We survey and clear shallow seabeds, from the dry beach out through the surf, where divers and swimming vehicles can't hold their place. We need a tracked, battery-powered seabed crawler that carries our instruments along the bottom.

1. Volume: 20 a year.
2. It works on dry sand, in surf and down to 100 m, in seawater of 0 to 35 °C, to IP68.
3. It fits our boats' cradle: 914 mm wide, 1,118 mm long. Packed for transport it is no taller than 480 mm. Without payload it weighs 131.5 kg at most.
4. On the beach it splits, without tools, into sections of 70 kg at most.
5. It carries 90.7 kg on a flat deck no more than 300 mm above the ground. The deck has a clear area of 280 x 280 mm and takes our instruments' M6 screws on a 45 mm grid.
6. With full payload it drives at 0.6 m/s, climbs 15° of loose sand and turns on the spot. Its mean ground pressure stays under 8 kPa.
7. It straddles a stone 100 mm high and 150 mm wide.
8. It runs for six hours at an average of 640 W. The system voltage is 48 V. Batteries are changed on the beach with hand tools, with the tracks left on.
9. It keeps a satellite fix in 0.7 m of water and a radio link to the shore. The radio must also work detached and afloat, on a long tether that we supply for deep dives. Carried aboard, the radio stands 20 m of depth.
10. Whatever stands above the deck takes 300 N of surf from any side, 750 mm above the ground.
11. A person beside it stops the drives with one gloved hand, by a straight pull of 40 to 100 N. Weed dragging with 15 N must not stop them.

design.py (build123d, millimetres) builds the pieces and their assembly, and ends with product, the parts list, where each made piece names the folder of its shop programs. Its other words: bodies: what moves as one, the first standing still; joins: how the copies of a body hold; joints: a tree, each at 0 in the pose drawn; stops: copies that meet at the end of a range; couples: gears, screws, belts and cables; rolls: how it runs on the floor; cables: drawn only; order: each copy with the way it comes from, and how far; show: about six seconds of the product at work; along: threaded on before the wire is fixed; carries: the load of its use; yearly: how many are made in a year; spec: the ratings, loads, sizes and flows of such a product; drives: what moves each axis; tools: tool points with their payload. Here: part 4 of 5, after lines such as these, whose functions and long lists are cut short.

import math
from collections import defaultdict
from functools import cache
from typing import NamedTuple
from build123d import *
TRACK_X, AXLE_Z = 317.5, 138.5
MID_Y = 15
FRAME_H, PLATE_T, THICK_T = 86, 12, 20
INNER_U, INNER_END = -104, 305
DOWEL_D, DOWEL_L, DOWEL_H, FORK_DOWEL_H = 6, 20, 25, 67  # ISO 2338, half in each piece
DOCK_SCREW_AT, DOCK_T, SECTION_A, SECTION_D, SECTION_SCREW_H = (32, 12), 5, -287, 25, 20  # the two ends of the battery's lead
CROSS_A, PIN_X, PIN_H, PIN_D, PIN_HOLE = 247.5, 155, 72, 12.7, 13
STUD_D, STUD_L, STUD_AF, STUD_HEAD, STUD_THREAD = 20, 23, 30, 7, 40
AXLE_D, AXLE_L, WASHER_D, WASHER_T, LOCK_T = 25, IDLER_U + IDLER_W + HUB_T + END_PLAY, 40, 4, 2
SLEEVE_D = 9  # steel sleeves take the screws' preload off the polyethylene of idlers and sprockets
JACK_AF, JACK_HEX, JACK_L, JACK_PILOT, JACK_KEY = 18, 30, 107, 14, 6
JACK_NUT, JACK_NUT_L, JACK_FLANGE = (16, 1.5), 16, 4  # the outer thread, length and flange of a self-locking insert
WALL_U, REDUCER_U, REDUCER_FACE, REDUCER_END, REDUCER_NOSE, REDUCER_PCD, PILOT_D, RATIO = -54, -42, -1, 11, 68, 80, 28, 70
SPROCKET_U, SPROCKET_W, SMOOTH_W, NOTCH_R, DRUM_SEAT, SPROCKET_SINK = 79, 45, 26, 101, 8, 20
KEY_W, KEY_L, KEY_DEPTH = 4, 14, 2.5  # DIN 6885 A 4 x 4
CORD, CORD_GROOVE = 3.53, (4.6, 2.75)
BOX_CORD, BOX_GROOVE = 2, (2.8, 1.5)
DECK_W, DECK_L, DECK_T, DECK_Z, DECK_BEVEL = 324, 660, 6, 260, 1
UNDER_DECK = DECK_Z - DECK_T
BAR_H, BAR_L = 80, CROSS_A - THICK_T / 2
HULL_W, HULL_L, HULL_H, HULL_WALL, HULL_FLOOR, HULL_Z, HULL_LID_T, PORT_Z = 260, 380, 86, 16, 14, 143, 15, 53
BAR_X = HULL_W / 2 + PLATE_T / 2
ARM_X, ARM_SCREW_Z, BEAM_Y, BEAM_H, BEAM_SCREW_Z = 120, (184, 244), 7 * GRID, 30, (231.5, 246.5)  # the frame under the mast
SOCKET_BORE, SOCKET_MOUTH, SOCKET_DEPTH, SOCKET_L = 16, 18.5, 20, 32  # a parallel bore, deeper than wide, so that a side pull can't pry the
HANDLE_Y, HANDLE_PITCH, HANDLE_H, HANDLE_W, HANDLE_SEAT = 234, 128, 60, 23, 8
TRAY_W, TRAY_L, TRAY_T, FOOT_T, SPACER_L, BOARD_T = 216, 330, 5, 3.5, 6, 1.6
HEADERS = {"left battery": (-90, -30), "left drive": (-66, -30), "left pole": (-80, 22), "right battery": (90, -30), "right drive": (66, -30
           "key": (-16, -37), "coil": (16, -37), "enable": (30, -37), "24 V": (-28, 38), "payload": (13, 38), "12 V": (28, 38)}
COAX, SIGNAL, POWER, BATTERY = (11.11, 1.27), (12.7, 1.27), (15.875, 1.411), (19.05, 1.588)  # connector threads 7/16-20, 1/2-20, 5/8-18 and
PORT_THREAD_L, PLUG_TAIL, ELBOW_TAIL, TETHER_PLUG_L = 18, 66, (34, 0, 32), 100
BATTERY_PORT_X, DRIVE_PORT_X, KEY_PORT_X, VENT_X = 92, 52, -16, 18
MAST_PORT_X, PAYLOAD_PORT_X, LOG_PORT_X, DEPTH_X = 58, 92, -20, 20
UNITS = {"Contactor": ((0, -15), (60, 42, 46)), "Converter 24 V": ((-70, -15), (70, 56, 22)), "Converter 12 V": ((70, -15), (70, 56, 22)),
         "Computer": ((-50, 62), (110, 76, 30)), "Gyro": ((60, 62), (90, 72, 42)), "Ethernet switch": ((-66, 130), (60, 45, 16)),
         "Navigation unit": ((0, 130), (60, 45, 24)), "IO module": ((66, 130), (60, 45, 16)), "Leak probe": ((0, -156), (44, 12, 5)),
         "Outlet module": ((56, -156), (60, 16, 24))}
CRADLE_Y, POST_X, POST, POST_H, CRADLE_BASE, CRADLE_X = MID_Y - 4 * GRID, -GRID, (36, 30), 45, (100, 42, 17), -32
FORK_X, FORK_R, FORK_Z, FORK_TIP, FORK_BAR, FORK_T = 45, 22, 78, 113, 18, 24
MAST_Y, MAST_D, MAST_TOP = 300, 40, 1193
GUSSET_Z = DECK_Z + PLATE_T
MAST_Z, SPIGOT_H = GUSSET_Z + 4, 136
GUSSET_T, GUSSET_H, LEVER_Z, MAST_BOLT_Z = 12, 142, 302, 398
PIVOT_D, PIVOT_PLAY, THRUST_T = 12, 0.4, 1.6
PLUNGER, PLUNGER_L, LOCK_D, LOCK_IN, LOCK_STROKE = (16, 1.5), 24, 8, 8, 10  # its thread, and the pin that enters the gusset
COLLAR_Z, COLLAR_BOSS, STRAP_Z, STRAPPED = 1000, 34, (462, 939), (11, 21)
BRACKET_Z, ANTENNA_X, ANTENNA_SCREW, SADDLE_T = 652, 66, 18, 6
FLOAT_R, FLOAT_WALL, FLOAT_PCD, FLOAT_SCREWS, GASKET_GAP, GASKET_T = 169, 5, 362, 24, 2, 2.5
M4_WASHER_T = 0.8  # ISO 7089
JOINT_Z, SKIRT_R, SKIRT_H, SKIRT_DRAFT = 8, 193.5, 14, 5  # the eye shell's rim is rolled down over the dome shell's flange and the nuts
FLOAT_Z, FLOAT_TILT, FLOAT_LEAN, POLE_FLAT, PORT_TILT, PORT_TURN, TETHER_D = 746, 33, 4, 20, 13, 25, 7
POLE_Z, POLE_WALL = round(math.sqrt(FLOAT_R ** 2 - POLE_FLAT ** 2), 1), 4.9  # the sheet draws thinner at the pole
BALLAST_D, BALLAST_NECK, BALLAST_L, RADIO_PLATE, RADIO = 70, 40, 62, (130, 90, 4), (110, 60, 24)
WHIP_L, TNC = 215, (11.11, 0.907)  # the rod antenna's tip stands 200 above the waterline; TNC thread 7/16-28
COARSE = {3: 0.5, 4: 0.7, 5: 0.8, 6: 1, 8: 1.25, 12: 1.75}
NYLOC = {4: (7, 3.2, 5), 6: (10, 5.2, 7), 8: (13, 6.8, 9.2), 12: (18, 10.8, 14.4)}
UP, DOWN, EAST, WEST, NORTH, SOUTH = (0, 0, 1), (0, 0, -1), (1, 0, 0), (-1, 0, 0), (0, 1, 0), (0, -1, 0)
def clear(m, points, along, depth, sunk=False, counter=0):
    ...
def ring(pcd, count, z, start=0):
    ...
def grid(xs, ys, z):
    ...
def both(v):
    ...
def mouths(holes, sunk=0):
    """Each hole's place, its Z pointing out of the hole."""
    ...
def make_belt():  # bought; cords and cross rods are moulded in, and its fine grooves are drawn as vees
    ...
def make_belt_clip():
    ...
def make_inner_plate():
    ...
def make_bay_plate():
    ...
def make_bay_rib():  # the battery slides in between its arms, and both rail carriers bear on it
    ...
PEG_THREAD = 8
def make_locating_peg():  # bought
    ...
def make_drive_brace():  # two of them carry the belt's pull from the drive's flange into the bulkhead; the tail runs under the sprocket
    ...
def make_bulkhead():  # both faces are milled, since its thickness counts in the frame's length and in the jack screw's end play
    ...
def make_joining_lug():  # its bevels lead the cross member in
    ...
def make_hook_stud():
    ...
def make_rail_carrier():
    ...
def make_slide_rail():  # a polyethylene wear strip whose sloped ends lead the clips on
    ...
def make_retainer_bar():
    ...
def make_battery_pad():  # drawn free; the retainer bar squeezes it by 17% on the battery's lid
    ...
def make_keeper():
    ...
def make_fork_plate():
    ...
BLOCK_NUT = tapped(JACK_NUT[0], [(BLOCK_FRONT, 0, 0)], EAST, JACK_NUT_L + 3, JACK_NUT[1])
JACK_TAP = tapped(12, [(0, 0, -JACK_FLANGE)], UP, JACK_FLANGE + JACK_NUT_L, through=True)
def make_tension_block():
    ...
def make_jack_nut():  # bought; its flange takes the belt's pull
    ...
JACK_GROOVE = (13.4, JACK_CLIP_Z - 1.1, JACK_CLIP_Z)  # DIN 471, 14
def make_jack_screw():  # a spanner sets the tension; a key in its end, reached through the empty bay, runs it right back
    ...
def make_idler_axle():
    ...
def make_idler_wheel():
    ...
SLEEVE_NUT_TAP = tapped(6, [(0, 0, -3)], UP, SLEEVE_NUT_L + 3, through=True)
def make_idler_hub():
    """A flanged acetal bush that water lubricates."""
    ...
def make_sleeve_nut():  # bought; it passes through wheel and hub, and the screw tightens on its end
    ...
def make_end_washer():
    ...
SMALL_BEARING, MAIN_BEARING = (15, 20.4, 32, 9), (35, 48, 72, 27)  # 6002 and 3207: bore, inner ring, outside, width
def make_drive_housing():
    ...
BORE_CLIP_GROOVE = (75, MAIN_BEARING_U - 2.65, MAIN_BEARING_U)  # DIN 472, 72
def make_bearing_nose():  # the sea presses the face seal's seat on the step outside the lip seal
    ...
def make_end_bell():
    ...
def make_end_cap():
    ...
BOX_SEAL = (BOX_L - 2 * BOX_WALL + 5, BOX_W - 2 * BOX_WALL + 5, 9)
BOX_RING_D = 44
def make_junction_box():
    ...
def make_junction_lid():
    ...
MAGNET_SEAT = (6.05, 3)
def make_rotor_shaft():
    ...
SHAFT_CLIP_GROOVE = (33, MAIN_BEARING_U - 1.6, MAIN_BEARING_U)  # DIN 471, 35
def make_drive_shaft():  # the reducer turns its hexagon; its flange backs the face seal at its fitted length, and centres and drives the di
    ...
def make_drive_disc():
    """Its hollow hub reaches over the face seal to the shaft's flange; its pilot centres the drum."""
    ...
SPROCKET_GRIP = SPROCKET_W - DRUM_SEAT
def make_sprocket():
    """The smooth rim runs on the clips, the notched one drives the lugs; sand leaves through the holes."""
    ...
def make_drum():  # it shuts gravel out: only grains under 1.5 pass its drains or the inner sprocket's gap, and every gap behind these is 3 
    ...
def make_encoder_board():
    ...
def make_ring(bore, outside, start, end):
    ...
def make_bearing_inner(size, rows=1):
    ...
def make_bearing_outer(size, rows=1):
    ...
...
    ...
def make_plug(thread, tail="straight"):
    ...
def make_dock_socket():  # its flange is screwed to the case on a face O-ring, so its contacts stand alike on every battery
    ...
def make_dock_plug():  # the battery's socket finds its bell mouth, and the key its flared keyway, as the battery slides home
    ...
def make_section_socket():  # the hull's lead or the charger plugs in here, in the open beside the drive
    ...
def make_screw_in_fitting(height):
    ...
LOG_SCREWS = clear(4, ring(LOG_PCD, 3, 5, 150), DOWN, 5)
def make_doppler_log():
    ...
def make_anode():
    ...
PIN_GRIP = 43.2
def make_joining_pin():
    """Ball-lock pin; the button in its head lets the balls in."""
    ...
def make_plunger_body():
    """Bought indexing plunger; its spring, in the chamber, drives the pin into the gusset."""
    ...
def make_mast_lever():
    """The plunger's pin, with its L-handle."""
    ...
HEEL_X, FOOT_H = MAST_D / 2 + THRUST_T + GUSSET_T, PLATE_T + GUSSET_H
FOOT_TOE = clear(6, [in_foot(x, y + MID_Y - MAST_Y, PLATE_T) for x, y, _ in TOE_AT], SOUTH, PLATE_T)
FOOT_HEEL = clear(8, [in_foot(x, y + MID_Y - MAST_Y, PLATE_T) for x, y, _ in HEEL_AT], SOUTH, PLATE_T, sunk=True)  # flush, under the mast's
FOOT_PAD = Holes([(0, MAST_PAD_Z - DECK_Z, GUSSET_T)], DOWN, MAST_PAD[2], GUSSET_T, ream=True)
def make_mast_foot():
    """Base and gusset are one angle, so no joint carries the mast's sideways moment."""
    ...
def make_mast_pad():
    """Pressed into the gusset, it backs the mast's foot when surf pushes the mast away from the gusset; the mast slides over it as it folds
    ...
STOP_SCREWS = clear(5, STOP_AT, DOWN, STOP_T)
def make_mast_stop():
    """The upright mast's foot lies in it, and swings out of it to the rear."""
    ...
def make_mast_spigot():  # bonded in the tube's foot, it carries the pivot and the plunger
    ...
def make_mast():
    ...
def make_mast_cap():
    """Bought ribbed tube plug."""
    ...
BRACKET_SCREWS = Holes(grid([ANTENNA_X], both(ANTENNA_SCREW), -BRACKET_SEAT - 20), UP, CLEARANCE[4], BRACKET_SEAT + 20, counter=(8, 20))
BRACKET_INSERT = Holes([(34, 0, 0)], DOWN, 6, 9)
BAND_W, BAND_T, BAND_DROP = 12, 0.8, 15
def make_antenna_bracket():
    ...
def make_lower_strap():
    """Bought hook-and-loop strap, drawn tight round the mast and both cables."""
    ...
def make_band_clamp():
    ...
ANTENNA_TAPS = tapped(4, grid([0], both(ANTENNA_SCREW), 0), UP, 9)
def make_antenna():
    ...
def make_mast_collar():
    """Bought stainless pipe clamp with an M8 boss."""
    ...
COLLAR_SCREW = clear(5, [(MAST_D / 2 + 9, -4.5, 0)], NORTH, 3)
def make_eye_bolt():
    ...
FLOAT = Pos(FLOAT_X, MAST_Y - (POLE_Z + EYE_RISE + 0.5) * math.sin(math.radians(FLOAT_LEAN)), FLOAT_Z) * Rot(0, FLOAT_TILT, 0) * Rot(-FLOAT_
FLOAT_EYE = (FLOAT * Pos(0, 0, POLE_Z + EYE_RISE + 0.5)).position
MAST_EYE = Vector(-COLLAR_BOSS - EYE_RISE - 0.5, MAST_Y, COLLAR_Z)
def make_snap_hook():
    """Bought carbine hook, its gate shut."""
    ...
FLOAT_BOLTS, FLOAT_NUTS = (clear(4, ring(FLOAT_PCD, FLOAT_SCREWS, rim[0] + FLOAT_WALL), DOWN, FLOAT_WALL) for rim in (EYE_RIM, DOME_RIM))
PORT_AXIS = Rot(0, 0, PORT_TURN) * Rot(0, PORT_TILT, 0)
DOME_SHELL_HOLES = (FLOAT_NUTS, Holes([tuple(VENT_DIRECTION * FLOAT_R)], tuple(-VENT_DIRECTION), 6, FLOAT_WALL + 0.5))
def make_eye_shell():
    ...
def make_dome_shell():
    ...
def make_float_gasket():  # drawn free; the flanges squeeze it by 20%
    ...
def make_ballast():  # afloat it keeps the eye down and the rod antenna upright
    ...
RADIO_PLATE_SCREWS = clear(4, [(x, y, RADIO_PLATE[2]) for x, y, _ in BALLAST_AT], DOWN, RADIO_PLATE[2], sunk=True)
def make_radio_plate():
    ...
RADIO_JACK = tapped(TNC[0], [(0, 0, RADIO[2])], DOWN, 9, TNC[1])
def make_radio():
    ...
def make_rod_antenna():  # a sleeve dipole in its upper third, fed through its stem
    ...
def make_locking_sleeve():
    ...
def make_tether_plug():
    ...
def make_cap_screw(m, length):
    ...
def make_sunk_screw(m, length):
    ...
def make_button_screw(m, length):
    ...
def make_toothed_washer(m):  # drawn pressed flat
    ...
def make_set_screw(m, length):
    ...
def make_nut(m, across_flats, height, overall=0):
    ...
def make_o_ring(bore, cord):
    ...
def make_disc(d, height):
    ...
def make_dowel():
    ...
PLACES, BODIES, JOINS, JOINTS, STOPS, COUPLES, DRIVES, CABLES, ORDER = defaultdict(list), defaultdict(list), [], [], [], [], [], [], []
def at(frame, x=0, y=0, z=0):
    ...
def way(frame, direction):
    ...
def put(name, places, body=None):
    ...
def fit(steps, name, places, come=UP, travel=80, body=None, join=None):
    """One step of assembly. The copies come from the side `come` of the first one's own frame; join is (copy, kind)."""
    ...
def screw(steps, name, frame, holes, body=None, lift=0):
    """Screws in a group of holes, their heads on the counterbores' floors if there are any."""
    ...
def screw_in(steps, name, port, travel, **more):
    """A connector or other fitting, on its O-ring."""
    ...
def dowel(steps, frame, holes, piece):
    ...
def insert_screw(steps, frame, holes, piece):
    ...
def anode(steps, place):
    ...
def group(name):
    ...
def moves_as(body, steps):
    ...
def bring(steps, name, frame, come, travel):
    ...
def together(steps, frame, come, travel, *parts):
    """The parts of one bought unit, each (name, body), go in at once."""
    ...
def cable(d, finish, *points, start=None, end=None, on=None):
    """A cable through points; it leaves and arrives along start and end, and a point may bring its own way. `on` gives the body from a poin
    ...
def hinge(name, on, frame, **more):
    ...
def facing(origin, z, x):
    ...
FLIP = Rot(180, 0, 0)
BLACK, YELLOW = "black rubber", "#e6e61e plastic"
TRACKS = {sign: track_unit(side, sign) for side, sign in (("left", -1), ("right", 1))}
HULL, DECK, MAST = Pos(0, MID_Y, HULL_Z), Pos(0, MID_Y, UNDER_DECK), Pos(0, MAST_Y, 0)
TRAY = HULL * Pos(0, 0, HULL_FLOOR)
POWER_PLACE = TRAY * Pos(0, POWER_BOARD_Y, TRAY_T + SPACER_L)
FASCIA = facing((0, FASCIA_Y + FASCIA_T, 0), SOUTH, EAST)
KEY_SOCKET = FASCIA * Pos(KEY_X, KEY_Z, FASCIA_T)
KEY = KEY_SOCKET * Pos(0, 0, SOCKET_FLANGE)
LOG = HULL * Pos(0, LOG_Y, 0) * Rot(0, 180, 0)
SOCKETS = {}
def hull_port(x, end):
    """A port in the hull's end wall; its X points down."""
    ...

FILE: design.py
def hull_section():
    steps = group("tray")
    fit(steps, "Tray", TRAY)
    diodes = []
    for x, y, _ in DIODE_AT:
        place = POWER_PLACE * Pos(x, y, -SPACER_L)
        diodes.append(fit(steps, "Rail diode", place, UP, 20))
        screw(steps, "Washer M3", place, DIODE_SCREW)
        screw(steps, "Screw M3x8", place, DIODE_SCREW, lift=0.5)
    fit(steps, "Spacer", [POWER_PLACE * Pos(x, y, -SPACER_L) for x, y, _ in BOARD_AT], UP, 20)
    board = fit(steps, "Power board", POWER_PLACE, UP, 20)
    JOINS.extend([diode, board, "solder"] for diode in diodes)
    screw(steps, "Screw M3x12", POWER_PLACE * Pos(0, 0, BOARD_T), clear(3, BOARD_AT, DOWN, BOARD_T))
    for name, (place, size) in UNITS.items():
        fit(steps, name, TRAY * Pos(*place, TRAY_T), UP, 60)
        screw(steps, "Screw M3x8", TRAY * Pos(*place, TRAY_T), unit_screws(size))

    steps = group("deck")
    fit(steps, "Deck", DECK)
    fit(steps, "Fascia", FASCIA, SOUTH, 20)
    screw(steps, "Sunk screw M5x16", DECK, FASCIA_SCREWS)
    fit(steps, "Key socket", KEY_SOCKET, UP, 40)
    fit(steps, "Reed switch", KEY_SOCKET * Pos(0, 0, -SOCKET_L) * FLIP, UP, 20)
    cradle = Pos(0, CRADLE_Y, DECK_Z)
    fork = cradle * Pos(POST_X, 0, POST_H)
    post = fit(steps, "Cradle base", cradle, UP, 20)
    insert_screw(steps, cradle, STRAP_SCREW, post)
    screw(steps, "Washer M6", cradle, FOOT_SCREW)
    screw(steps, "Screw M6x30", cradle, FOOT_SCREW, lift=1.6)
    fit(steps, "Locknut M6", cradle * Pos(0, 0, -DECK_T) * FLIP, UP, 20)
    fit(steps, "Cradle fork", fork, UP, 20)
    fit(steps, "Barrel nut", fork * Pos(0, 0, BARREL_Z), NORTH, 30)
    fit(steps, "Screw M6x65", cradle * Pos(POST_X, 0, -DECK_T) * FLIP)

    steps = group("rear member")
    front, rear = (Pos(0, MID_Y, 0) * Rot(0, 0, turn) * facing((0, -BAR_L, 0), SOUTH, EAST) for turn in (0, 180))
    fit(steps, "Cross member", rear)
    fit(steps, "Mast arm", [facing((x - PLATE_T / 2, MID_Y, 0), EAST, NORTH) for x in both(ARM_X)], EAST, 20)
    screw(steps, "Screw M6x30", rear, CROSS_ARMS)
    beam = facing((0, MID_Y + ARM_END, 0), NORTH, WEST)
    fit(steps, "Mast beam", beam, UP, 20)
    screw(steps, "Screw M6x25", beam, BEAM_SCREWS)

    steps = group("hull")
    fit(steps, "Hull box", HULL)
    bring(steps, "tray", HULL, UP, 90)
    screw(steps, "Screw M4x12", TRAY, TRAY_SCREWS)
    for name, end, xs in (("Battery socket", -1, both(BATTERY_PORT_X)), ("Power socket", -1, both(DRIVE_PORT_X)), ("Signal socket", -1, (KEY_PORT_X,)),
                          ("Signal socket", 1, (-MAST_PORT_X, *both(PAYLOAD_PORT_X), LOG_PORT_X)), ("Coaxial socket", 1, (MAST_PORT_X,)), ("Depth sensor", 1, (DEPTH_X,))):
        SOCKETS.update({(x, end): screw_in(steps, name, hull_port(x, end), 30) for x in xs})
    fit(steps, "Hull O-ring", HULL * Pos(0, 0, HULL_H - CORD_GROOVE[1] + CORD / 2), UP, 20)
    fit(steps, "Hull lid", HULL * Pos(0, 0, HULL_H), UP, 20)
    screw(steps, "Screw M5x25", HULL * Pos(0, 0, HULL_H), HULL_LID_SCREWS)
    screw_in(steps, "Vent plug", hull_port(VENT_X, -1), 30)
    for holes in HULL_ANODES:
        anode(steps, HULL * mouths(holes)[0])
    fit(steps, "Doppler log", LOG, UP, 20)
    screw(steps, "Screw M4x12", LOG, LOG_SCREWS)
    for x in both(PAYLOAD_PORT_X):
        fit(steps, "Blank plug", hull_port(x, 1), UP, 25, join=(SOCKETS[x, 1], "press"))
    fit(steps, "Signal elbow", hull_port(LOG_PORT_X, 1), UP, 25, join=(SOCKETS[LOG_PORT_X, 1], "press"))
    for turn in (Location(), Rot(0, 0, 180)):
        bar = Pos(0, MID_Y, 0) * turn * facing((HULL_W / 2, 0, 0), EAST, NORTH)
        side_bar = fit(steps, "Side bar", bar, UP, 20)
        screw(steps, "Screw M6x20", bar, BAR_SCREWS)
        anode(steps, bar * mouths(BAR_ANODE)[0])
        for holes in BAR_DOWELS:
            dowel(steps, bar, holes, side_bar)
    bring(steps, "rear member", rear, UP, 30)
    fit(steps, "Cross member", front, UP, 30)
    for member in (rear, front):
        screw(steps, "Sunk screw M8x35", member, CROSS_SCREWS)
    fit(steps, "Signal plug", hull_port(KEY_PORT_X, -1), UP, 60, join=(SOCKETS[KEY_PORT_X, -1], "press"))
    for name, xs in (("Power plug", both(DRIVE_PORT_X)), ("Battery plug", both(BATTERY_PORT_X))):
        for x in xs:
            fit(steps, name, hull_port(x, -1), UP, 60, join=(SOCKETS[x, -1], "press"))
    bring(steps, "deck", DECK, UP, 100)
    screw(steps, "Sunk screw M5x16", DECK, DECK_SCREWS)
    foot, stop = facing((HEEL_X, MAST_Y, DECK_Z), WEST, SOUTH), MAST * Pos(0, 0, GUSSET_Z)
    fit(steps, "Mast foot", foot, NORTH, 20)
    screw(steps, "Sunk screw M8x35", foot, FOOT_HEEL)
    screw(steps, "Screw M6x30", foot, FOOT_TOE)
    fit(steps, "Mast pad", foot * mouths(FOOT_PAD)[0], UP, 15, join=("Mast foot-1", "press"))
    fit(steps, "Mast stop", stop, UP, 20)
    screw(steps, "Screw M5x20", stop, STOP_SCREWS)
    fit(steps, "Handle", [DECK * Pos(p) for p in grid(both(BAR_X), both(HANDLE_Y), DECK_T)], UP, 20)
    fit(steps, "Screw M6x25", [DECK * Pos(p) for p in grid(both(BAR_X), (*both(HANDLE_IN), *both(HANDLE_OUT)), DECK_T + HANDLE_SEAT)])
    fit(steps, "Locknut M6", [DECK * Pos(p) * FLIP for p in grid(both(BAR_X), both(HANDLE_OUT), 0)], UP, 15)


FLOAT_PORT = FLOAT * PORT_AXIS * Pos(0, 0, FLOAT_R - 0.1)
BALLAST = FLOAT * Pos(0, 0, POLE_Z - POLE_WALL)
RADIO_PLACE = BALLAST * Pos(0, 0, -BALLAST_L) * FLIP
BRACKET = MAST * Pos(0, 0, BRACKET_Z)


def radio_float():
    steps = group("float")
    shell = fit(steps, "Eye shell", FLOAT)
    socket = fit(steps, "Signal socket", FLOAT_PORT, UP, 30, join=(shell, "glue"))  # bedded in sealant
    fit(steps, "Socket nut", FLOAT_PORT * Pos(0, 0, -FLOAT_WALL - 0.2) * FLIP, UP, 25)
    fit(steps, "Ballast", BALLAST, DOWN, 190)
    eye = fit(steps, "Eye bolt", FLOAT * Pos(0, 0, POLE_Z), UP, 20, join=(shell, "glue"))  # bedded in sealant
    fit(steps, "Radio plate", RADIO_PLACE, UP, 130)
    screw(steps, "Sunk screw M4x12", RADIO_PLACE, RADIO_PLATE_SCREWS)
    fit(steps, "Radio", RADIO_PLACE * Pos(0, 0, RADIO_PLATE[2]), UP, 130)
    screw(steps, "Screw M3x8", RADIO_PLACE * Pos(0, 0, RADIO_PLATE[2]), unit_screws(RADIO))
    fit(steps, "Rod antenna", RADIO_PLACE * Pos(0, 0, RADIO_PLATE[2] + RADIO[2]), UP, 90)
    fit(steps, "Float gasket", FLOAT * Pos(0, 0, JOINT_Z - GASKET_T / 2), DOWN, 160)
    dome = fit(steps, "Dome shell", FLOAT * FLIP, UP, 160)
    fit(steps, "Insert M5", FLOAT * FLIP * mouths(DOME_SHELL_HOLES[1])[0], UP, 15, join=(dome, "press"))  # melted in
    screw(steps, "Washer M4", FLOAT, FLOAT_BOLTS)
    screw(steps, "Screw M4x20", FLOAT, FLOAT_BOLTS, lift=M4_WASHER_T)
    fit(steps, "Washer M4", [FLOAT * FLIP * p for p in mouths(FLOAT_NUTS)], UP, 12)  # they keep the nuts from sinking into the plastic
    fit(steps, "Locknut M4", [FLOAT * FLIP * p for p in mouths(FLOAT_NUTS, -M4_WASHER_T)], UP, 12)
    screw(steps, "Sealing washer", FLOAT * FLIP, DOME_SHELL_HOLES[1])
    screw(steps, "Float vent screw", FLOAT * FLIP, DOME_SHELL_HOLES[1], lift=0.8)  # squeezes the washer by 20%
    plug = put("Tether plug", [FLOAT_PORT]) + put("Locking sleeve", [FLOAT_PORT])
    steps.append({"put": plug, "from": way(FLOAT_PORT, UP), "travel": 40})
    JOINS.append([plug[0], socket, "press"])
    moves_as("float", steps)
    return eye


def mast():
    steps = group("antenna")
    bracket = fit(steps, "Antenna bracket", BRACKET)
    insert_screw(steps, BRACKET, BRACKET_INSERT, bracket)
    fit(steps, "Antenna", BRACKET * Pos(ANTENNA_X, 0, 0), UP, 20)
    screw(steps, "Screw M4x20", BRACKET, BRACKET_SCREWS)
    moves_as("mast", steps)
    steps = group("mast")
    tube = fit(steps, "Mast", MAST * Pos(0, 0, MAST_Z))
    fit(steps, "Mast spigot", MAST * Pos(0, 0, MAST_Z), DOWN, SPIGOT_H + 10, join=(tube, "glue"))
    fit(steps, "Lower strap", MAST * Pos(0, 0, STRAP_Z[0]), DOWN, 220, join=(tube, "tie"))
    bring(steps, "antenna", BRACKET, EAST, 40)
    band = fit(steps, "Band clamp", BRACKET * Pos(0, 0, -BAND_DROP), UP, 580, join=(tube, "clamp"))
    JOINS.append([band, bracket, "clamp"])
    fit(steps, "Upper strap", MAST * Pos(0, 0, STRAP_Z[1]), UP, 280, join=(tube, "tie"))
    collar = MAST * Pos(0, 0, COLLAR_Z)
    fit(steps, "Mast collar", collar, UP, 220, join=(tube, "clamp"))
    screw(steps, "Screw M5x12", collar, COLLAR_SCREW)
    fit(steps, "Mast cap", MAST * Pos(0, 0, MAST_TOP), UP, 25, join=(tube, "press"))
    eye = fit(steps, "Eye bolt", collar * facing((-COLLAR_BOSS, 0, 0), WEST, UP), UP, 20)
    moves_as("mast", steps)
    return eye

def step_mast():
    """The mast turns on a sleeve that its bolt clamps to the gusset; with the plunger drawn it folds forward into the cradle."""
    bring(ORDER, "mast", MAST, UP, 150)
    pivot, lock = (facing((-MAST_D / 2, MAST_Y, z), WEST, UP) for z in (MAST_BOLT_Z, LEVER_Z))
    gusset = pivot * Pos(0, 0, -MAST_D - THRUST_T)
    fit(ORDER, "Thrust washer", gusset, EAST, 30)
    fit(ORDER, "Pivot sleeve", gusset, UP, 50)
    fit(ORDER, "Washer M8", pivot * Pos(0, 0, PIVOT_PLAY), UP, 20)
    fit(ORDER, "Screw M8x70", pivot * Pos(0, 0, PIVOT_PLAY + 1.6))
    fit(ORDER, "Locknut M8", gusset * Pos(0, 0, -GUSSET_T) * FLIP, UP, 25)
    plunger = together(ORDER, lock, UP, 60, ("Plunger body", "mast"), ("Mast lever", "mast lock"))
    JOINTS.append({"name": "mast lock", "type": "slide", "on": "mast", "moves": "mast lock", "at": at(lock, z=10), "axis": [-1, 0, 0], "range": [0, LOCK_STROKE], "holds_by": plunger})
    folded = round(90 + math.degrees(math.atan2(MAST_BOLT_Z - DECK_Z - POST_H - FORK_Z, MAST_Y - CRADLE_Y)), 1)
    hinge("mast", "frame", pivot * Pos(0, 0, -MAST_D / 2), range=[0, folded], after={"mast lock": LOCK_STROKE}, holds_by=[plunger[1], "Mast foot-1"])
    STOPS.extend({"joint": "mast", "at": angle, "between": ["Mast-1", other]} for angle, other in ((0, "Mast stop-1"), (folded, "Cradle fork-1")))


def whole_robot():
    hull_section()
    float_eye, mast_eye = radio_float(), mast()
    steps = group("key")
    key = fit(steps, "Power key", KEY, body="key")
    fit(steps, "Key magnet", KEY * Pos(0, 0, -KEY_STEM), DOWN, 15, "key", (key, "glue"))
    cap = fit(steps, "Key cap", KEY, DOWN, 25, "key", (key, "glue"))
    JOINTS.append({"name": "key", "type": "slide", "on": "frame", "moves": "key", "at": at(KEY, z=-6), "axis": [0, -1, 0], "range": [0, 30], "loose": True, "holds_by": [cap, "Key socket-1"]})

    ORDER.append({"put": ["@hull"]})
    for sign, side in ((-1, "left"), (1, "right")):  # each track unit is raised until its studs are in the hooks
        ORDER.append({"put": [f"@{side} track"], "path": [[0, 0, -32], [sign * 120, 0, 0]]})
        for end in both(1):
            pin = facing((sign * PIN_X, MID_Y + end * (BAR_L + PIN_GRIP), AXLE_Z + PIN_H), (0, end, 0), EAST)
            fit(ORDER, "Joining pin", pin, UP, 60, join=(f"Cross member-{(3 - end) // 2}", "snap"))
            cable(2, "stainless steel", at(pin, 0, 9, 12) if end < 0 else at(pin, 0, -9, 12), at(pin, sign * 16, -end * 26, 22), at(pin, sign * 14, -end * 40, 30), (sign * DECK_W / 2, MID_Y + end * 300, UNDER_DECK + 3))
        port, socket = TRACKS[sign]["drive"]
        elbow, feed = port * Rot(0, 0, sign * 55), facing((sign * (TRACK_X + INNER_U), SECTION_A, AXLE_Z), (-sign, 0, 0), UP) * Rot(0, 0, -sign * 30)
        fit(ORDER, "Power elbow", elbow, UP, 20, join=(socket, "press"))
        fit(ORDER, "Battery elbow", feed, UP, 18, join=(TRACKS[sign]["outlet"], "press"))
        cable(9, BLACK, at(elbow, *ELBOW_TAIL), (sign * 88, -288, 182), (sign * 62, -273, 195), at(hull_port(sign * DRIVE_PORT_X, -1), z=PLUG_TAIL), start=way(elbow, EAST), end=NORTH)
        cable(9, BLACK, at(feed, *ELBOW_TAIL), (sign * 163, -313, 190), (sign * 136, -297, 194), (sign * 106, -273, 197), at(hull_port(sign * BATTERY_PORT_X, -1), z=PLUG_TAIL), start=way(feed, EAST), end=NORTH)
    step_mast()
    for name, x in (("Signal plug", -MAST_PORT_X), ("Coaxial plug", MAST_PORT_X)):
        fit(ORDER, name, hull_port(x, 1), UP, 60, join=(SOCKETS[x, 1], "press"))
    bring(ORDER, "float", Location(), WEST, 100)
    hook = fit(ORDER, "Snap hook", facing((MAST_EYE + FLOAT_EYE) / 2, (MAST_EYE - FLOAT_EYE).cross(Vector(NORTH)), MAST_EYE - FLOAT_EYE), NORTH, 50, "float", (float_eye, "linked"))
    JOINTS.append({"name": "float", "type": "slide", "on": "mast", "moves": "float", "at": list(MAST_EYE), "axis": [-0.48, 0.64, 0.6], "range": [0, 200], "loose": True,
                   "holds_by": [hook, mast_eye]})  # it is unclipped before the mast is folded
    bring(ORDER, "key", KEY, UP, 30)


whole_robot()

# Supply rails
#   48 V battery, left and right: each 13S8P pack, 40 Ah and 30 A, feeds its own side through its management board, dock, section socket (where the charger
#     plugs in) and fuse (F1, F2, 30 A). The packs are never joined, and battery leads (3/4-16) don't fit drive ports (5/8-18).
#   48 V key line: from either pack through a diode (D5, D6) and F4 (2 A) to the key's reed switch, 80 mA. It closes relay K1, which precharges both switched
#     rails through 6.8 ohm (8 A, 5 ms); it holds the contactor, which closes 0.5 s later; and it feeds the safe-torque-off input of both servo drives and
#     an input of the I/O module. Pulling the key so takes the torque off and lets the brakes on even if a contact welds.
#   48 V switched, left and right: one pole of the contactor each, 50 A, clamped by D2 and D4. Each servo drive limits its supply to 22 A, takes it by its
#     drive lead (4 x 2.5 mm2, CAN and enable), and feeds its stator (13 A rated, 30 A peak), its brake (0.2 A) and its encoder board (5 V, 15 mA).
#   48 V auxiliary: from either switched rail through a diode (D7, D8); F3 (4 A) to the 24 V converter, F5 (3 A) to the 12 V converter, F6 (3 A) to the outlet module.
#     The diodes are screwed to the tray: at 6.5 A the one that conducts loses 4.9 W through 6 K/W to the sea, so its junction stays under 65 C in water of 35 C.
#   24 V 5 A: gyro and outlet module.
#   12 V 6 A and 5 V 2 A: computer, Ethernet switch, navigation unit with its antenna (50 ohm coaxial all the way), I/O module with leak probe and depth sensor, outlet module.
#   Outlets: whatever leaves the hull has an electronic fuse of its own in the outlet module, which the computer resets: payload 48 V 2 A, 24 V 3 A, 12 V 3 A
#     and 5 V 0.5 A; tether to the float's radio 24 V 0.5 A; Doppler log 24 V 0.5 A.


def header(name):
    return at(POWER_PLACE, *HEADERS[name], BOARD_T + 8)


def lid_of(name, x=0, y=0, over=0):
    (px, py), size = UNITS[name]
    return at(TRAY, px + x, py + y, TRAY_T + size[2] + over)


def inside(x, end):
    return at(hull_port(x, end), z=-PORT_THREAD_L)


def wire(d, finish, a, b, height=218, start=UP, end=DOWN):
    """A lead of the hull's harness, in an arch under the lid."""
    cable(d, finish, a, ((a[0] + b[0]) / 2, (a[1] + b[1]) / 2, height), b, start=start, end=end)


for sign, side in ((-1, "left"), (1, "right")):
    cable(5, "red rubber", inside(sign * BATTERY_PORT_X, -1), (sign * 91, -135, 201), header(f"{side} battery"), start=NORTH, end=DOWN)
    cable(5, "orange rubber", inside(sign * DRIVE_PORT_X, -1), (sign * 59, -134, 201), header(f"{side} drive"), start=NORTH, end=DOWN)
    cable(2, "white rubber", inside(sign * DRIVE_PORT_X, -1), (sign * 46, -120, 220), (sign * 34, 0, 222), (sign * 20, 60, 220), lid_of("Computer", 30 + 6 * sign, 10), start=NORTH, end=DOWN)
    wire(2, "yellow rubber", header("enable"), inside(sign * DRIVE_PORT_X, -1), 208, UP, SOUTH)
    cable(6, "red rubber", header(f"{side} pole"), (sign * 55, -45, 214), lid_of("Contactor", sign * 12, -8, 3), start=UP, end=(-sign, 1, -0.3))
wire(3, "grey rubber", inside(KEY_PORT_X, -1), header("key"), 198, NORTH)
wire(2, "orange rubber", header("coil"), lid_of("Contactor", 0, 10), 224)
cable(2, "yellow rubber", header("enable"), (38, -110, 216, *NORTH), (44, 100, 216, *NORTH), lid_of("IO module", 0, -14), start=UP, end=DOWN)
wire(3, "red rubber", header("24 V"), lid_of("Converter 24 V", 0, -15), 200)
wire(3, "red rubber", header("12 V"), lid_of("Converter 12 V", 0, -15), 200)
wire(3, "orange rubber", lid_of("Converter 24 V", 10, 18), lid_of("Gyro", -20, -20), 223)
wire(3, "red rubber", lid_of("Converter 12 V", -10, 18), lid_of("Computer", 30, -25), 218)
wire(3, "red rubber", lid_of("Converter 12 V", 15, 18), lid_of("IO module", 15, -12), 223)
wire(3, "grey rubber", lid_of("Computer", -20, 28), lid_of("Ethernet switch", 0, -10), 208)
wire(3, "grey rubber", lid_of("Computer", 25, 28), lid_of("Navigation unit", -10, -10), 212)
wire(3, "grey rubber", lid_of("Computer", 38, 20), lid_of("IO module", -10, -10), 222)
wire(3, "grey rubber", lid_of("Gyro", -20, 22), lid_of("Navigation unit", 10, -10), 220)
cable(2, "white rubber", lid_of("Leak probe"), (14, -120, 212), (100, -20, 216), (104, 100, 216), lid_of("IO module", 18, 0), start=UP, end=DOWN)
wire(3, "red rubber", header("payload"), lid_of("Outlet module", -18), 214)
wire(3, "orange rubber", lid_of("Converter 24 V", 18, -20), lid_of("Outlet module", -12), 220)
wire(3, "red rubber", lid_of("Converter 12 V", 18, -20), lid_of("Outlet module", 0), 214)
cable(2, "white rubber", lid_of("Outlet module", 18), (100, -110, 216, *NORTH), (108, 100, 216, *NORTH), lid_of("IO module", 18, 10), start=UP, end=DOWN)
for x, port_x in ((12, PAYLOAD_PORT_X), (6, LOG_PORT_X), (-6, -MAST_PORT_X), (-9, -PAYLOAD_PORT_X)):
    cable(3, "red rubber", lid_of("Outlet module", x, 4), (port_x / 2 + 30, -90, 218, *NORTH), (port_x, 110, 218, *NORTH), inside(port_x, 1), start=UP, end=NORTH)
for name, x, port_x in (("Ethernet switch", 0, -MAST_PORT_X), ("Ethernet switch", 16, LOG_PORT_X), ("Ethernet switch", -16, -PAYLOAD_PORT_X),
                        ("IO module", -15, DEPTH_X), ("IO module", 10, PAYLOAD_PORT_X)):
    cable(3, "grey rubber", lid_of(name, x, 0), inside(port_x, 1), start=UP, end=NORTH)
cable(3, "#b87333 plastic", lid_of("Navigation unit", 12, 0), inside(MAST_PORT_X, 1), start=UP, end=NORTH)  # RG-316 coaxial
cable(2, "red rubber", lid_of("Converter 12 V", -20, 4), (50, 30, 216), (DEPTH_X, 128, 214), inside(DEPTH_X, 1), start=UP, end=NORTH)
for x, name in ((0, "Ethernet switch"), (6, "Navigation unit")):
    wire(2, "red rubber", lid_of("Converter 12 V", x, 22), lid_of(name, 14, -16), 225)
cable(4, BLACK, at(KEY_SOCKET, 6, 0, -SOCKET_L - 5), (-54, -272, 217), (-24, -266, 206), at(hull_port(KEY_PORT_X, -1), z=PLUG_TAIL), start=EAST, end=NORTH)
cable(6, BLACK, at(hull_port(LOG_PORT_X, 1), *ELBOW_TAIL), (-14, 205, 130, 0.2, -1, 0), at(LOG, 0, 33, 12), start=DOWN, end=SOUTH)
cable(6, BLACK, at(hull_port(MAST_PORT_X, 1), z=PLUG_TAIL), (62, 314, 236, *UP), (62, 314, 268), (44, 330, 330), (24, 327, 405), (STRAPPED[0], MAST_Y + STRAPPED[1], STRAP_Z[0], *UP), (28, 313, 515), (58, 302, 585), at(BRACKET, ANTENNA_X, 0, -28), at(BRACKET, ANTENNA_X),
      start=NORTH, end=UP, on={5: "mast"})  # RG-58 coaxial
CHAFED = [(-22, 288, 600), (-17, 281, 680), (-16, 280, 780)]
cable(TETHER_D, YELLOW, at(hull_port(-MAST_PORT_X, 1), z=PLUG_TAIL), (-62, 314, 236, *UP), (-60, 316, 272), (-42, 322, 310), (-24, 322, 360), (-STRAPPED[0], MAST_Y + STRAPPED[1], STRAP_Z[0], *UP), (-24, 308, 530), *CHAFED,
      (-17, 277, 929), (-20, 276, 991), (-29, 289, 1017), (-32, 315, 1019), (-20, 335, 995), (0, 338, 962), at(FLOAT_PORT, z=TETHER_PLUG_L), start=NORTH, end=way(FLOAT_PORT, DOWN), on={5: "mast", 16: "float"})
cable(TETHER_D + 2, "black fabric", *CHAFED, start=(1, -4, 22), end=UP, on={0: "mast"})  # the tether's chafe sleeve, where the float leans
cable(4, BLACK, at(FLOAT_PORT, z=-PORT_THREAD_L), at(FLOAT, 32, 31, 123), at(FLOAT, 38, 59, 104), at(FLOAT, 39, 51, 82), at(RADIO_PLACE, 40, -30, 22), start=way(FLOAT_PORT, DOWN), end=way(FLOAT, SOUTH), on={0: "float"})
cable(3, YELLOW, at(KEY, 0, 0, 26), (-98, -338, 190), (-116, -332, 196), (-114, -324, 240), (-114, -317, 263), (-119, -295, 262), (-120, -269, 262), (-136, -265, 262), (-152, -269, 262), (-153, -285, 262), (-149, -299, 262),
      (-128, -304, 262), (-120, -319, 262), (-119, -326, 240), (-119, -333, 194), (-98, -339, 186), at(KEY, 1, 0, 27), start=DOWN, end=UP, on={0: "key", 1: "frame", 16: "key"})  # the lanyard, a loop round the handle
cable(3, YELLOW, *[(x - BAR_X, MID_Y + HANDLE_OUT + y, DECK_Z + 1.5) for x, y, _ in ring(37, 8, 0) + ring(37, 1, 0, 350)])  # a cord round the rear left handle's foot
cable(8, YELLOW, at(KEY, 0, -7, 26.5), at(KEY, -1, -15, 25.5), on={0: "key"})  # the lanyard's knot
cable(4, BLACK, (POST_X + FORK_X - FORK_R - FORK_BAR - 4, CRADLE_Y, DECK_Z + POST_H + FORK_TIP - 6), (-56, CRADLE_Y + 4, 385), (-70, CRADLE_Y + 4, 345), (-73, CRADLE_Y + 2, 310),
      (POST_X - POST[0] / 2 - 4, CRADLE_Y, DECK_Z + STRAP_SCREW.points[0][2]))  # the cradle's strap


def copies(name, piece):
    return [place * piece for place in PLACES[name]]


if __name__ == "__main__":
    assembly = Compound(children=[
        *copies("Rotor shaft", make_rotor_shaft()),  # Rotor shaft
        *copies("Rotor", make_rotor()),  # Rotor
        *copies("Motor bearing inner", make_bearing_inner(SMALL_BEARING)),  # Motor bearing inner
        *copies("Motor bearing outer", make_bearing_outer(SMALL_BEARING)),  # Motor bearing outer
        *copies("Parallel key", make_parallel_key()),  # Parallel key
        *copies("Encoder magnet", make_disc(6, MAGNET_SEAT[1])),  # Encoder magnet
        *copies("Drive shaft", make_drive_shaft()),  # Drive shaft
        *copies("Main bearing inner", make_bearing_inner(MAIN_BEARING, 2)),  # Main bearing inner
        *copies("Main bearing outer", make_bearing_outer(MAIN_BEARING, 2)),  # Main bearing outer
        *copies("Shaft circlip", make_circlip(SHAFT_CLIP_GROOVE[0], 41, 1.5, 4)),  # Shaft circlip
        *copies("Bearing nose", make_bearing_nose()),  # Bearing nose
        *copies("Bore circlip", make_circlip(63, BORE_CLIP_GROOVE[0], 2.5, 12)),  # Bore circlip
        *copies("Lip seal", make_lip_seal()),  # Lip seal
        *copies("Face seal cup", make_face_seal_cup()),  # Face seal cup
        *copies("Face seal seat", make_face_seal_seat()),  # Face seal seat
        *copies("Face seal bellows", make_face_seal_bellows()),  # Face seal bellows
        *copies("Face seal ring", make_face_seal_ring()),  # Face seal ring
        *copies("Housing O-ring", make_o_ring(85, 3)),  # Housing O-ring
        *copies("Drive housing", make_drive_housing()),  # Drive housing
        *copies("Reducer case", make_reducer_case()),  # Reducer case
        *copies("Reducer input", make_reducer_input()),  # Reducer input
        *copies("Reducer output", make_reducer_output()),  # Reducer output
        *copies("Stator", make_stator()),  # Stator
        *copies("Wave washer", make_wave_washer()),  # Wave washer
        *copies("End bell", make_end_bell()),  # End bell
        *copies("Brake body", make_brake_body()),  # Brake body
        *copies("Brake disc", make_brake_disc()),  # Brake disc
        *copies("Spacer", make_ring(3.2, 6, 0, SPACER_L)),  # Spacer
        *copies("Encoder board", make_encoder_board()),  # Encoder board
        *copies("End cap", make_end_cap()),  # End cap
        *copies("Servo drive", make_servo_drive()),  # Servo drive
        *copies("Motor plug", make_servo_plug("Motor plug")),  # Motor plug
        *copies("Sensor plug", make_servo_plug("Sensor plug")),  # Sensor plug
        *copies("Supply plug", make_servo_plug("Supply plug")),  # Supply plug
        *copies("Tension block", make_tension_block()),  # Tension block
        *copies("Idler axle", make_idler_axle()),  # Idler axle
        *copies("Set screw", make_set_screw(8, 16)),  # Set screw
        *copies("Jack nut", make_jack_nut()),  # Jack nut
        *copies("Jack screw", make_jack_screw()),  # Jack screw
        *copies("Fork plate", make_fork_plate()),  # Fork plate
        *copies("Bulkhead", make_bulkhead()),  # Bulkhead
        *copies("Jack clip", make_circlip(JACK_GROOVE[0], 18, 1, 2)),  # Jack clip
        *copies("Idler wheel", make_idler_wheel()),  # Idler wheel
        *copies("Idler hub", make_idler_hub()),  # Idler hub
        *copies("Sleeve nut", make_sleeve_nut()),  # Sleeve nut
        *copies("Bay plate", make_bay_plate()),  # Bay plate
        *copies("Bay rib", make_bay_rib()),  # Bay rib
        *copies("Locating peg", make_locating_peg()),  # Locating peg
        *copies("Drive brace", make_drive_brace()),  # Drive brace
        *copies("Dowel", make_dowel()),  # Dowel
        *copies("Dock plug", make_dock_plug()),  # Dock plug
        *copies("Dock socket", make_dock_socket()),  # Dock socket
        *copies("Section socket", make_section_socket()),  # Section socket
        *copies("Rail carrier", make_rail_carrier()),  # Rail carrier
        *copies("Slide rail", make_slide_rail()),  # Slide rail
        *copies("End washer", make_end_washer()),  # End washer
        *copies("Lock washer", make_ring(8.7, 13.5, 0, LOCK_T)),  # Lock washer
        *copies("Battery case", make_battery_case()),  # Battery case
        *copies("Power O-ring", make_o_ring(PORT_RINGS[POWER], PORT_CORD)),  # Power O-ring
        *copies("Power socket", make_socket(POWER)),  # Power socket
        *copies("Battery port O-ring", make_o_ring(PORT_RINGS[BATTERY], PORT_CORD)),  # Battery port O-ring
        *copies("Battery socket", make_socket(BATTERY)),  # Battery socket
        *copies("Coaxial O-ring", make_o_ring(PORT_RINGS[COAX], PORT_CORD)),  # Coaxial O-ring
        *copies("Coaxial socket", make_socket(COAX)),  # Coaxial socket
        *copies("Signal O-ring", make_o_ring(PORT_RINGS[SIGNAL], PORT_CORD)),  # Signal O-ring
        *copies("Relief valve", make_screw_in_fitting(10)),  # Relief valve
        *copies("Cell pack", make_cell_pack()),  # Cell pack
        *copies("Management board", make_management_board()),  # Management board
        *copies("Foam pad", make_foam_pad()),  # Foam pad
        *copies("Battery O-ring", make_laid_seal(BATTERY_SEAL, CORD)),  # Battery O-ring
        *copies("Battery lid", make_battery_lid()),  # Battery lid
        *copies("Battery pull", make_battery_pull()),  # Battery pull
        *copies("Drum", make_drum()),  # Drum
        *copies("Sprocket", make_sprocket()),  # Sprocket
        *copies("Short sleeve", make_ring(6.4, SLEEVE_D, 0, SPROCKET_GRIP - SPROCKET_SINK)),  # Short sleeve
        *copies("Washer M6", make_ring(6.4, 12, 0, 1.6)),  # Washer M6
        *copies("Long sleeve", make_ring(6.4, SLEEVE_D, 0, SPROCKET_GRIP)),  # Long sleeve
        *copies("Drive disc", make_drive_disc()),  # Drive disc
        *copies("Retainer bar", make_retainer_bar()),  # Retainer bar
        *copies("Battery pad", make_battery_pad()),  # Battery pad
        *copies("Inner plate", make_inner_plate()),  # Inner plate
        *copies("Anode", make_anode()),  # Anode
        *copies("Toothed washer M4", make_toothed_washer(4)),  # Toothed washer M4
        *copies("Toothed washer M6", make_toothed_washer(6)),  # Toothed washer M6
        *copies("Joining lug", make_joining_lug()),  # Joining lug
        *copies("Box O-ring", make_o_ring(BOX_RING_D - BOX_CORD, BOX_CORD)),  # Box O-ring
        *copies("Junction box", make_junction_box()),  # Junction box
        *copies("Box lid O-ring", make_laid_seal(BOX_SEAL, BOX_CORD)),  # Box lid O-ring
        *copies("Junction lid", make_junction_lid()),  # Junction lid
        *copies("Hook stud", make_hook_stud()),  # Hook stud
        *copies("Washer M12", make_ring(13, 24, 0, 2.5)),  # Washer M12
        *copies("Belt", make_belt()),  # Belt
        *copies("Belt clip", make_belt_clip()),  # Belt clip
        *copies("Keeper", make_keeper()),  # Keeper
        *copies("Tray", make_tray()),  # Tray
        *copies("Power board", make_power_board()),  # Power board
        *copies("Rail diode", make_rail_diode()),  # Rail diode
        *copies("Washer M3", make_ring(3.2, 7, 0, 0.5)),  # Washer M3
        *copies("Contactor", make_unit(UNITS["Contactor"][1], barrel=True)),  # Contactor
        *copies("Converter 24 V", make_unit(UNITS["Converter 24 V"][1])),  # Converter 24 V
        *copies("Converter 12 V", make_unit(UNITS["Converter 12 V"][1])),  # Converter 12 V
        *copies("Computer", make_unit(UNITS["Computer"][1])),  # Computer
        *copies("Gyro", make_unit(UNITS["Gyro"][1])),  # Gyro
        *copies("Ethernet switch", make_unit(UNITS["Ethernet switch"][1])),  # Ethernet switch
        *copies("Navigation unit", make_unit(UNITS["Navigation unit"][1])),  # Navigation unit
        *copies("IO module", make_unit(UNITS["IO module"][1])),  # IO module
        *copies("Leak probe", make_unit(UNITS["Leak probe"][1])),  # Leak probe
        *copies("Outlet module", make_unit(UNITS["Outlet module"][1])),  # Outlet module
        *copies("Deck", make_deck()),  # Deck
        *copies("Fascia", make_fascia()),  # Fascia
        *copies("Key socket", make_key_socket()),  # Key socket
        *copies("Reed switch", make_reed_switch()),  # Reed switch
        *copies("Cradle base", make_cradle_base()),  # Cradle base
        *copies("Cradle fork", make_cradle_fork()),  # Cradle fork
        *copies("Barrel nut", make_barrel_nut()),  # Barrel nut
        *copies("Mast foot", make_mast_foot()),  # Mast foot
        *copies("Mast pad", make_mast_pad()),  # Mast pad
        *copies("Mast stop", make_mast_stop()),  # Mast stop
        *copies("Mast spigot", make_mast_spigot()),  # Mast spigot
        *copies("Cross member", make_cross_member()),  # Cross member
        *copies("Mast arm", make_mast_arm()),  # Mast arm
        *copies("Mast beam", make_mast_beam()),  # Mast beam
        *copies("Hull box", make_hull_box()),  # Hull box
        *copies("Signal socket", make_socket(SIGNAL)),  # Signal socket
        *copies("Depth sensor", make_screw_in_fitting(14)),  # Depth sensor
        *copies("Hull O-ring", make_laid_seal(HULL_SEAL, CORD)),  # Hull O-ring
        *copies("Hull lid", make_hull_lid()),  # Hull lid
        *copies("Vent plug", make_screw_in_fitting(10)),  # Vent plug
        *copies("Doppler log", make_doppler_log()),  # Doppler log
        *copies("Blank plug", make_plug(SIGNAL, "blank")),  # Blank plug
        *copies("Signal elbow", make_plug(SIGNAL, "elbow")),  # Signal elbow
        *copies("Power elbow", make_plug(POWER, "elbow")),  # Power elbow
        *copies("Side bar", make_side_bar()),  # Side bar
        *copies("Signal plug", make_plug(SIGNAL)),  # Signal plug
        *copies("Power plug", make_plug(POWER)),  # Power plug
        *copies("Battery plug", make_plug(BATTERY)),  # Battery plug
        *copies("Battery elbow", make_plug(BATTERY, "elbow")),  # Battery elbow
        *copies("Coaxial plug", make_plug(COAX)),  # Coaxial plug
        *copies("Handle", make_handle()),  # Handle
        *copies("Eye shell", make_eye_shell()),  # Eye shell
        *copies("Socket nut", make_nut(SIGNAL[0], 19, 6)),  # Socket nut
        *copies("Ballast", make_ballast()),  # Ballast
        *copies("Eye bolt", make_eye_bolt()),  # Eye bolt
        *copies("Radio plate", make_radio_plate()),  # Radio plate
        *copies("Radio", make_radio()),  # Radio
        *copies("Rod antenna", make_rod_antenna()),  # Rod antenna
        *copies("Float gasket", make_float_gasket()),  # Float gasket
        *copies("Dome shell", make_dome_shell()),  # Dome shell
        *copies("Insert M5", make_ring(5, 6, -5, 0)),  # Insert M5
        *copies("Sealing washer", make_ring(5, 9, 0, 1)),  # Sealing washer
        *copies("Float vent screw", make_button_screw(5, 8)),  # Float vent screw
        *copies("Tether plug", make_tether_plug()),  # Tether plug
        *copies("Locking sleeve", make_locking_sleeve()),  # Locking sleeve
        *copies("Antenna bracket", make_antenna_bracket()),  # Antenna bracket
        *copies("Antenna", make_antenna()),  # Antenna
        *copies("Mast", make_mast()),  # Mast
        *copies("Lower strap", make_lower_strap()),  # Lower strap
        *copies("Band clamp", make_band_clamp()),  # Band clamp
        *copies("Upper strap", make_ring(MAST_D, MAST_D + 5, -8, 8)),  # Upper strap
        *copies("Mast collar", make_mast_collar()),  # Mast collar
        *copies("Mast cap", make_mast_cap()),  # Mast cap
        *copies("Power key", make_power_key()),  # Power key
        *copies("Key magnet", make_disc(8, KEY_MAGNET[1])),  # Key magnet
        *copies("Key cap", make_key_cap()),  # Key cap
        *copies("Joining pin", make_joining_pin()),  # Joining pin
        *copies("Thrust washer", make_ring(PIVOT_D + 0.5, 24, 0, THRUST_T)),  # Thrust washer
        *copies("Pivot sleeve", make_ring(8.2, PIVOT_D, 0, THRUST_T + MAST_D + PIVOT_PLAY)),  # Pivot sleeve
        *copies("Washer M8", make_ring(8.4, 16, 0, 1.6)),  # Washer M8
        *copies("Plunger body", make_plunger_body()),  # Plunger body
        *copies("Mast lever", make_mast_lever()),  # Mast lever
        *copies("Snap hook", make_snap_hook()),  # Snap hook

        *copies("Locknut M12", make_nut(12, *NYLOC[12])),  # Locknut M12
        *copies("Locknut M6", make_nut(6, *NYLOC[6])),  # Locknut M6
        *copies("Locknut M4", make_nut(4, *NYLOC[4])),  # Locknut M4
        *copies("Locknut M8", make_nut(8, *NYLOC[8])),  # Locknut M8
        *copies("Washer M4", make_ring(4.3, 9, 0, M4_WASHER_T)),  # Washer M4
        *copies("Button screw M5x8", make_button_screw(5, 8)),  # Button screw M5x8
        *copies("Screw M3x12", make_cap_screw(3, 12)),  # Screw M3x12
        *copies("Screw M3x20", make_cap_screw(3, 20)),  # Screw M3x20
        *copies("Screw M3x8", make_cap_screw(3, 8)),  # Screw M3x8
        *copies("Screw M4x12", make_cap_screw(4, 12)),  # Screw M4x12
        *copies("Screw M4x16", make_cap_screw(4, 16)),  # Screw M4x16
        *copies("Screw M4x20", make_cap_screw(4, 20)),  # Screw M4x20
        *copies("Screw M4x25", make_cap_screw(4, 25)),  # Screw M4x25
        *copies("Screw M5x12", make_cap_screw(5, 12)),  # Screw M5x12
        *copies("Screw M5x20", make_cap_screw(5, 20)),  # Screw M5x20
        *copies("Screw M5x25", make_cap_screw(5, 25)),  # Screw M5x25
        *copies("Screw M5x50", make_cap_screw(5, 50)),  # Screw M5x50
        *copies("Screw M6x16", make_cap_screw(6, 16)),  # Screw M6x16
        *copies("Screw M6x20", make_cap_screw(6, 20)),  # Screw M6x20
        *copies("Screw M6x25", make_cap_screw(6, 25)),  # Screw M6x25
        *copies("Screw M6x30", make_cap_screw(6, 30)),  # Screw M6x30
        *copies("Screw M6x60", make_cap_screw(6, 60)),  # Screw M6x60
        *copies("Screw M6x65", make_cap_screw(6, 65)),  # Screw M6x65
        *copies("Screw M8x16", make_cap_screw(8, 16)),  # Screw M8x16
        *copies("Screw M8x20", make_cap_screw(8, 20)),  # Screw M8x20
        *copies("Screw M8x25", make_cap_screw(8, 25)),  # Screw M8x25
        *copies("Screw M8x35", make_cap_screw(8, 35)),  # Screw M8x35
        *copies("Screw M8x70", make_cap_screw(8, 70)),  # Screw M8x70
        *copies("Sunk screw M4x12", make_sunk_screw(4, 12)),  # Sunk screw M4x12
        *copies("Sunk screw M5x16", make_sunk_screw(5, 16)),  # Sunk screw M5x16
        *copies("Sunk screw M6x20", make_sunk_screw(6, 20)),  # Sunk screw M6x20
        *copies("Sunk screw M6x30", make_sunk_screw(6, 30)),  # Sunk screw M6x30
        *copies("Sunk screw M8x25", make_sunk_screw(8, 25)),  # Sunk screw M8x25
        *copies("Sunk screw M8x30", make_sunk_screw(8, 30)),  # Sunk screw M8x30
        *copies("Sunk screw M8x35", make_sunk_screw(8, 35)),  # Sunk screw M8x35
    ])


def made(material, finish=None):
    return {"material": material, "finish": finish or material}


def bought(name, grams=None, material=None, finish=None, **more):
    return {"bought": name, **{k: v for k, v in (("grams", grams), ("material", material), ("finish", finish)) if v}, **more}


def threads(holes):
    return [{"male": False, "d": holes.tap, "pitch": holes.pitch, "from": list(p), "to": list(Vector(p) + Vector(holes.along) * holes.tap_depth)} for p in holes.points]


def male(d, pitch, start, end):
    return [{"male": True, "d": d, "pitch": pitch, "from": [0, 0, start], "to": [0, 0, end]}]


STEEL = "stainless steel 316"
ALLOY, BRIGHT, POLYMER = made("aluminium 6061-T6", "#1b1c1e anodised aluminium"), made(STEEL, "stainless steel"), made("HDPE", "black plastic")
GREY_ALLOY, NYLON, ORANGE = made("aluminium 6061-T6", "#9a9da1 anodised aluminium"), made("PA12", "#2b2d30 plastic"), made("ASA", "#ff6a08 plastic")
MADE = {
    **dict.fromkeys(("Inner plate", "Bay plate", "Bulkhead", "Joining lug", "Rail carrier", "Fork plate", "Drive housing", "Bearing nose", "End bell", "End cap", "Junction box", "Junction lid",
                     "Drive disc", "Drum", "Battery case", "Hull box", "Hull lid", "Cross member", "Side bar", "Fascia", "Mast foot", "Mast spigot", "Mast",
                     "Mast arm", "Mast beam", "Mast stop", "Bay rib", "Drive brace"), ALLOY),
    **dict.fromkeys(("Retainer bar", "Battery lid"), made("aluminium 6061-T6", "#3a3835 anodised aluminium")),
    **dict.fromkeys(("Deck", "Tray", "Radio plate"), GREY_ALLOY),
    **dict.fromkeys(("Keeper", "Idler axle", "Rotor shaft", "Drive shaft", "Power key", "Ballast"), BRIGHT),
    "End washer": made(STEEL, "blackened steel"),
    **dict.fromkeys(("Slide rail", "Idler wheel", "Sprocket"), POLYMER),
    **dict.fromkeys(("Cradle base", "Cradle fork", "Antenna bracket"), NYLON),
    **dict.fromkeys(("Eye shell", "Dome shell"), ORANGE),
    **dict.fromkeys(("Encoder board", "Power board"), made("FR4", "green plastic")),
    **dict.fromkeys(("Idler hub", "Mast pad"), made("acetal (POM)", "black plastic")), "Foam pad": made("foam", "grey foam"), "Float gasket": made("silicone", "orange rubber"),
    "Battery pad": made("silicone", "black rubber"),
    "Hook stud": {**BRIGHT, "threads": male(12, COARSE[12], -3, -STUD_THREAD)},
    "Jack screw": {**BRIGHT, "threads": male(12, COARSE[12], JACK_HEX + 4, JACK_L)},
    "Tension block": {**ALLOY, "threads": threads(BLOCK_NUT)},
    "Key socket": {**ALLOY, "threads": male(*SOCKET_THREAD, -3, -13)},
}
MADE["Fascia"] = {**ALLOY, "threads": threads(FASCIA_HOLES[1])}
BELT = "rubber track belt 254 x 2432, pitch 64, with its steel clips"
MOTOR, REDUCER = "frameless brushless motor 76 x 32, 48 V, 1.25 N m rated, 2.8 N m peak, with thermistor", f"planetary reducer 90, two stages, {RATIO}:1, 140 N m rated, 250 N m peak, output bore hexagon 27"
BRAKE, SEAL, CELLS = "spring-applied brake 62, 48 V, 1.5 N m", "rubber-bellows face seal EN 12756 KU045, 45 x 63, fitted length 45, silicon carbide, 12 bar", "lithium-ion battery 13S8P 48.1 V 40 Ah with protection board, thermistors and fuse"
BEARING, INDEXER = "double-row angular contact ball bearing 3207, 35 x 72 x 27", "spring indexing plunger M16 x 1.5, pin 8, with L-handle"
TETHER = "wet-mate in-line plug, 8 pins, with locking sleeve"
RUBBER = {"material": "rubber CR", "finish": BLACK}
STAINLESS = {"material": STEEL, "finish": "stainless steel"}
BOUGHT = {
    "Belt": bought(BELT, 6900, "rubber NR", "#2c2c2e rubber"), "Belt clip": bought(BELT, **STAINLESS),
    "Stator": bought(MOTOR, 780, "copper", "copper"), "Rotor": bought(MOTOR, 175, "steel C45", "nickel"),  # with their laminations and magnets
    "Reducer case": bought(REDUCER, 1750, "steel C45", "blackened steel"),
    "Reducer input": bought(REDUCER, 40, "steel C45", "steel"), "Reducer output": bought(REDUCER, 220, "steel C45", "steel"),
    "Brake body": bought(BRAKE, 380, "steel C45", "zinc steel", threads=threads(BRAKE_TAPS)), "Brake disc": bought(BRAKE, 40, "steel C45", "steel"),
    "Servo drive": bought("servo drive module 48 V 30 A, CAN, with brake output and safe torque off", 25, "aluminium 6061-T6", "gold"),
    "Motor plug": bought("keyed plug, 3 x 30 A", 3, "PA6", "yellow plastic"), "Supply plug": bought("keyed plug, 2 x 30 A and 4 signal pins", 3, "PA6", "black plastic"),
    "Sensor plug": bought("keyed plug, 10 signal pins", 1, "PA6", "white plastic"),
    "Motor bearing inner": bought("BEARING 6002"), "Motor bearing outer": bought("BEARING 6002"),
    "Main bearing inner": bought(BEARING, 150, "bearing steel 100Cr6", "steel"), "Main bearing outer": bought(BEARING, 290, "bearing steel 100Cr6", "steel"),
    "Lip seal": bought("radial shaft seal 45 x 55 x 7, NBR", 12, "rubber NBR", BLACK),
    "Face seal seat": bought(SEAL, **STAINLESS), "Face seal ring": bought(SEAL, **STAINLESS),  # silicon carbide in a steel holder
    "Face seal cup": bought(SEAL, material="rubber NBR", finish=BLACK), "Face seal bellows": bought(SEAL, material="rubber NBR", finish=BLACK),
    "Parallel key": bought(f"parallel key DIN 6885 A {KEY_W} x {KEY_W} x {KEY_L}", **STAINLESS),
    "Wave washer": bought("bearing preload wave washer 26 x 31.4 x 0.4", material="spring steel", finish="blackened steel", flexible=True),
    "Dowel": bought(f"ISO2338 {DOWEL_D}x{DOWEL_L}", **STAINLESS), "Sleeve nut": bought("flanged sleeve nut M6, 9 x 24", threads=threads(SLEEVE_NUT_TAP), **STAINLESS),
    "Locating peg": bought("conical locating pin 10 x 6, M5", threads=male(5, COARSE[5], 0, -PEG_THREAD), **STAINLESS),
    "Battery pull": bought("pull handle, 64 between holes", material="aluminium 6061-T6", finish="#3a3835 anodised aluminium"),
    "Lock washer": bought("wedge-locking washer pair M8", **STAINLESS),
    "Shaft circlip": bought("circlip DIN 471 35 x 1.5", material="spring steel", finish="blackened steel", flexible=True),
    "Bore circlip": bought("circlip DIN 472 72 x 2.5", material="spring steel", finish="blackened steel", flexible=True),
    "Jack clip": bought("circlip DIN 471 14 x 1", **STAINLESS, flexible=True), "Set screw": bought("ISO4026 M8x16", **STAINLESS),
    "Jack nut": bought("flanged self-locking thread insert M12, M16 x 1.5 outside, 16 long", **STAINLESS,
                       threads=male(*JACK_NUT, 0, JACK_NUT_L) + threads(JACK_TAP)),
    "Encoder magnet": bought("MAGNET 6x3"),
    "Key magnet": bought("MAGNET 8x5"), "Insert M5": bought("INSERT M5x5"),
    "Barrel nut": bought("barrel nut M6, 10 x 16", threads=threads(BARREL_TAP), **STAINLESS), "Sealing washer": bought("sealing washer 5 x 9 x 1", material="rubber NBR", finish=BLACK),
    "Housing O-ring": bought("ORING 85x3"), "Box O-ring": bought("ORING 42x2"), "Power O-ring": bought("ORING 17x1.5"), "Signal O-ring": bought("ORING 14x1.5"),
    "Battery port O-ring": bought("ORING 20x1.5"), "Coaxial O-ring": bought("ORING 12x1.5"),
    "Box lid O-ring": bought("O-ring 84 x 2, NBR", material="rubber NBR", finish=BLACK), "Battery O-ring": bought("O-ring 335 x 3.53, NBR", material="rubber NBR", finish=BLACK),
    "Hull O-ring": bought("O-ring 360 x 3.53, NBR", material="rubber NBR", finish=BLACK),
    "Spacer": bought("round spacer 6 x 3.2 x 6, aluminium", material="aluminium 6061-T6", finish="aluminium"),
    "Cell pack": bought(CELLS, 7900, "ABS", "#2f6fb0 plastic"), "Management board": bought(CELLS, 180, "FR4", "green plastic"),  # steel cells in ABS holders
    "Contactor": bought("sealed two-pole contactor 50 A, coil 48 V with 0.5 s on-delay", 160, "PBT-GF30", "black plastic"),
    "Rail diode": bought("Schottky diode SB10100F, 100 V 10 A, insulated TO-220", 2, "copper", "black plastic"),  # copper in epoxy
    "Converter 24 V": bought("DC-DC converter 48 V to 24 V 5 A", 160, "aluminium 6061-T6", "aluminium"),
    "Converter 12 V": bought("DC-DC converter 48 V to 12 V 6 A and 5 V 2 A", 160, "aluminium 6061-T6", "aluminium"),
    "Computer": bought("fanless computer 12 V 15 W, with CAN and serial ports", 320, "aluminium 6061-T6", "dark grey paint"),
    "Gyro": bought("fibre-optic gyro 24 V 3 W", 380, "aluminium 6061-T6", "gold"), "Ethernet switch": bought("Ethernet switch, 5 ports, 12 V 1 W", 45, "ABS", "blue plastic"),
    "Navigation unit": bought("attitude and heading unit with GNSS receiver, 12 V 2 W", 75, "aluminium 6061-T6", "red paint"),
    "IO module": bought("analogue and digital I/O module 12 V 1 W", 50, "ABS", "grey plastic"), "Leak probe": bought("leak probe 5 V", 4, "ABS", "white plastic"),
    "Outlet module": bought("electronic fuse module, 6 channels, 5 to 60 V, 0.5 to 3 A", 35, "ABS", "grey plastic"),
    "Radio": bought("2.4 GHz radio with TNC jack, 24 V 6 W over Ethernet", 160, "ABS", "white plastic", threads=threads(RADIO_JACK)),
    "Rod antenna": bought("elevated-feed rod antenna 2.4 GHz, TNC, 215 long", 30, "ABS", "black plastic", threads=male(*TNC, 0, -7)),
    "Antenna": bought("pressure-proof GNSS antenna 5 V, with moulded 50 ohm coaxial lead", 420, "acetal (POM)", "#111214 plastic", threads=threads(ANTENNA_TAPS)),
    "Doppler log": bought("Doppler velocity log 24 V 4 W, 300 m", 250, "aluminium 6061-T6", "black paint"),
    "Depth sensor": bought("pressure sensor 30 bar 5 V, 1/2-20", 45, threads=male(*SIGNAL, 0, -PORT_THREAD_L), **STAINLESS),
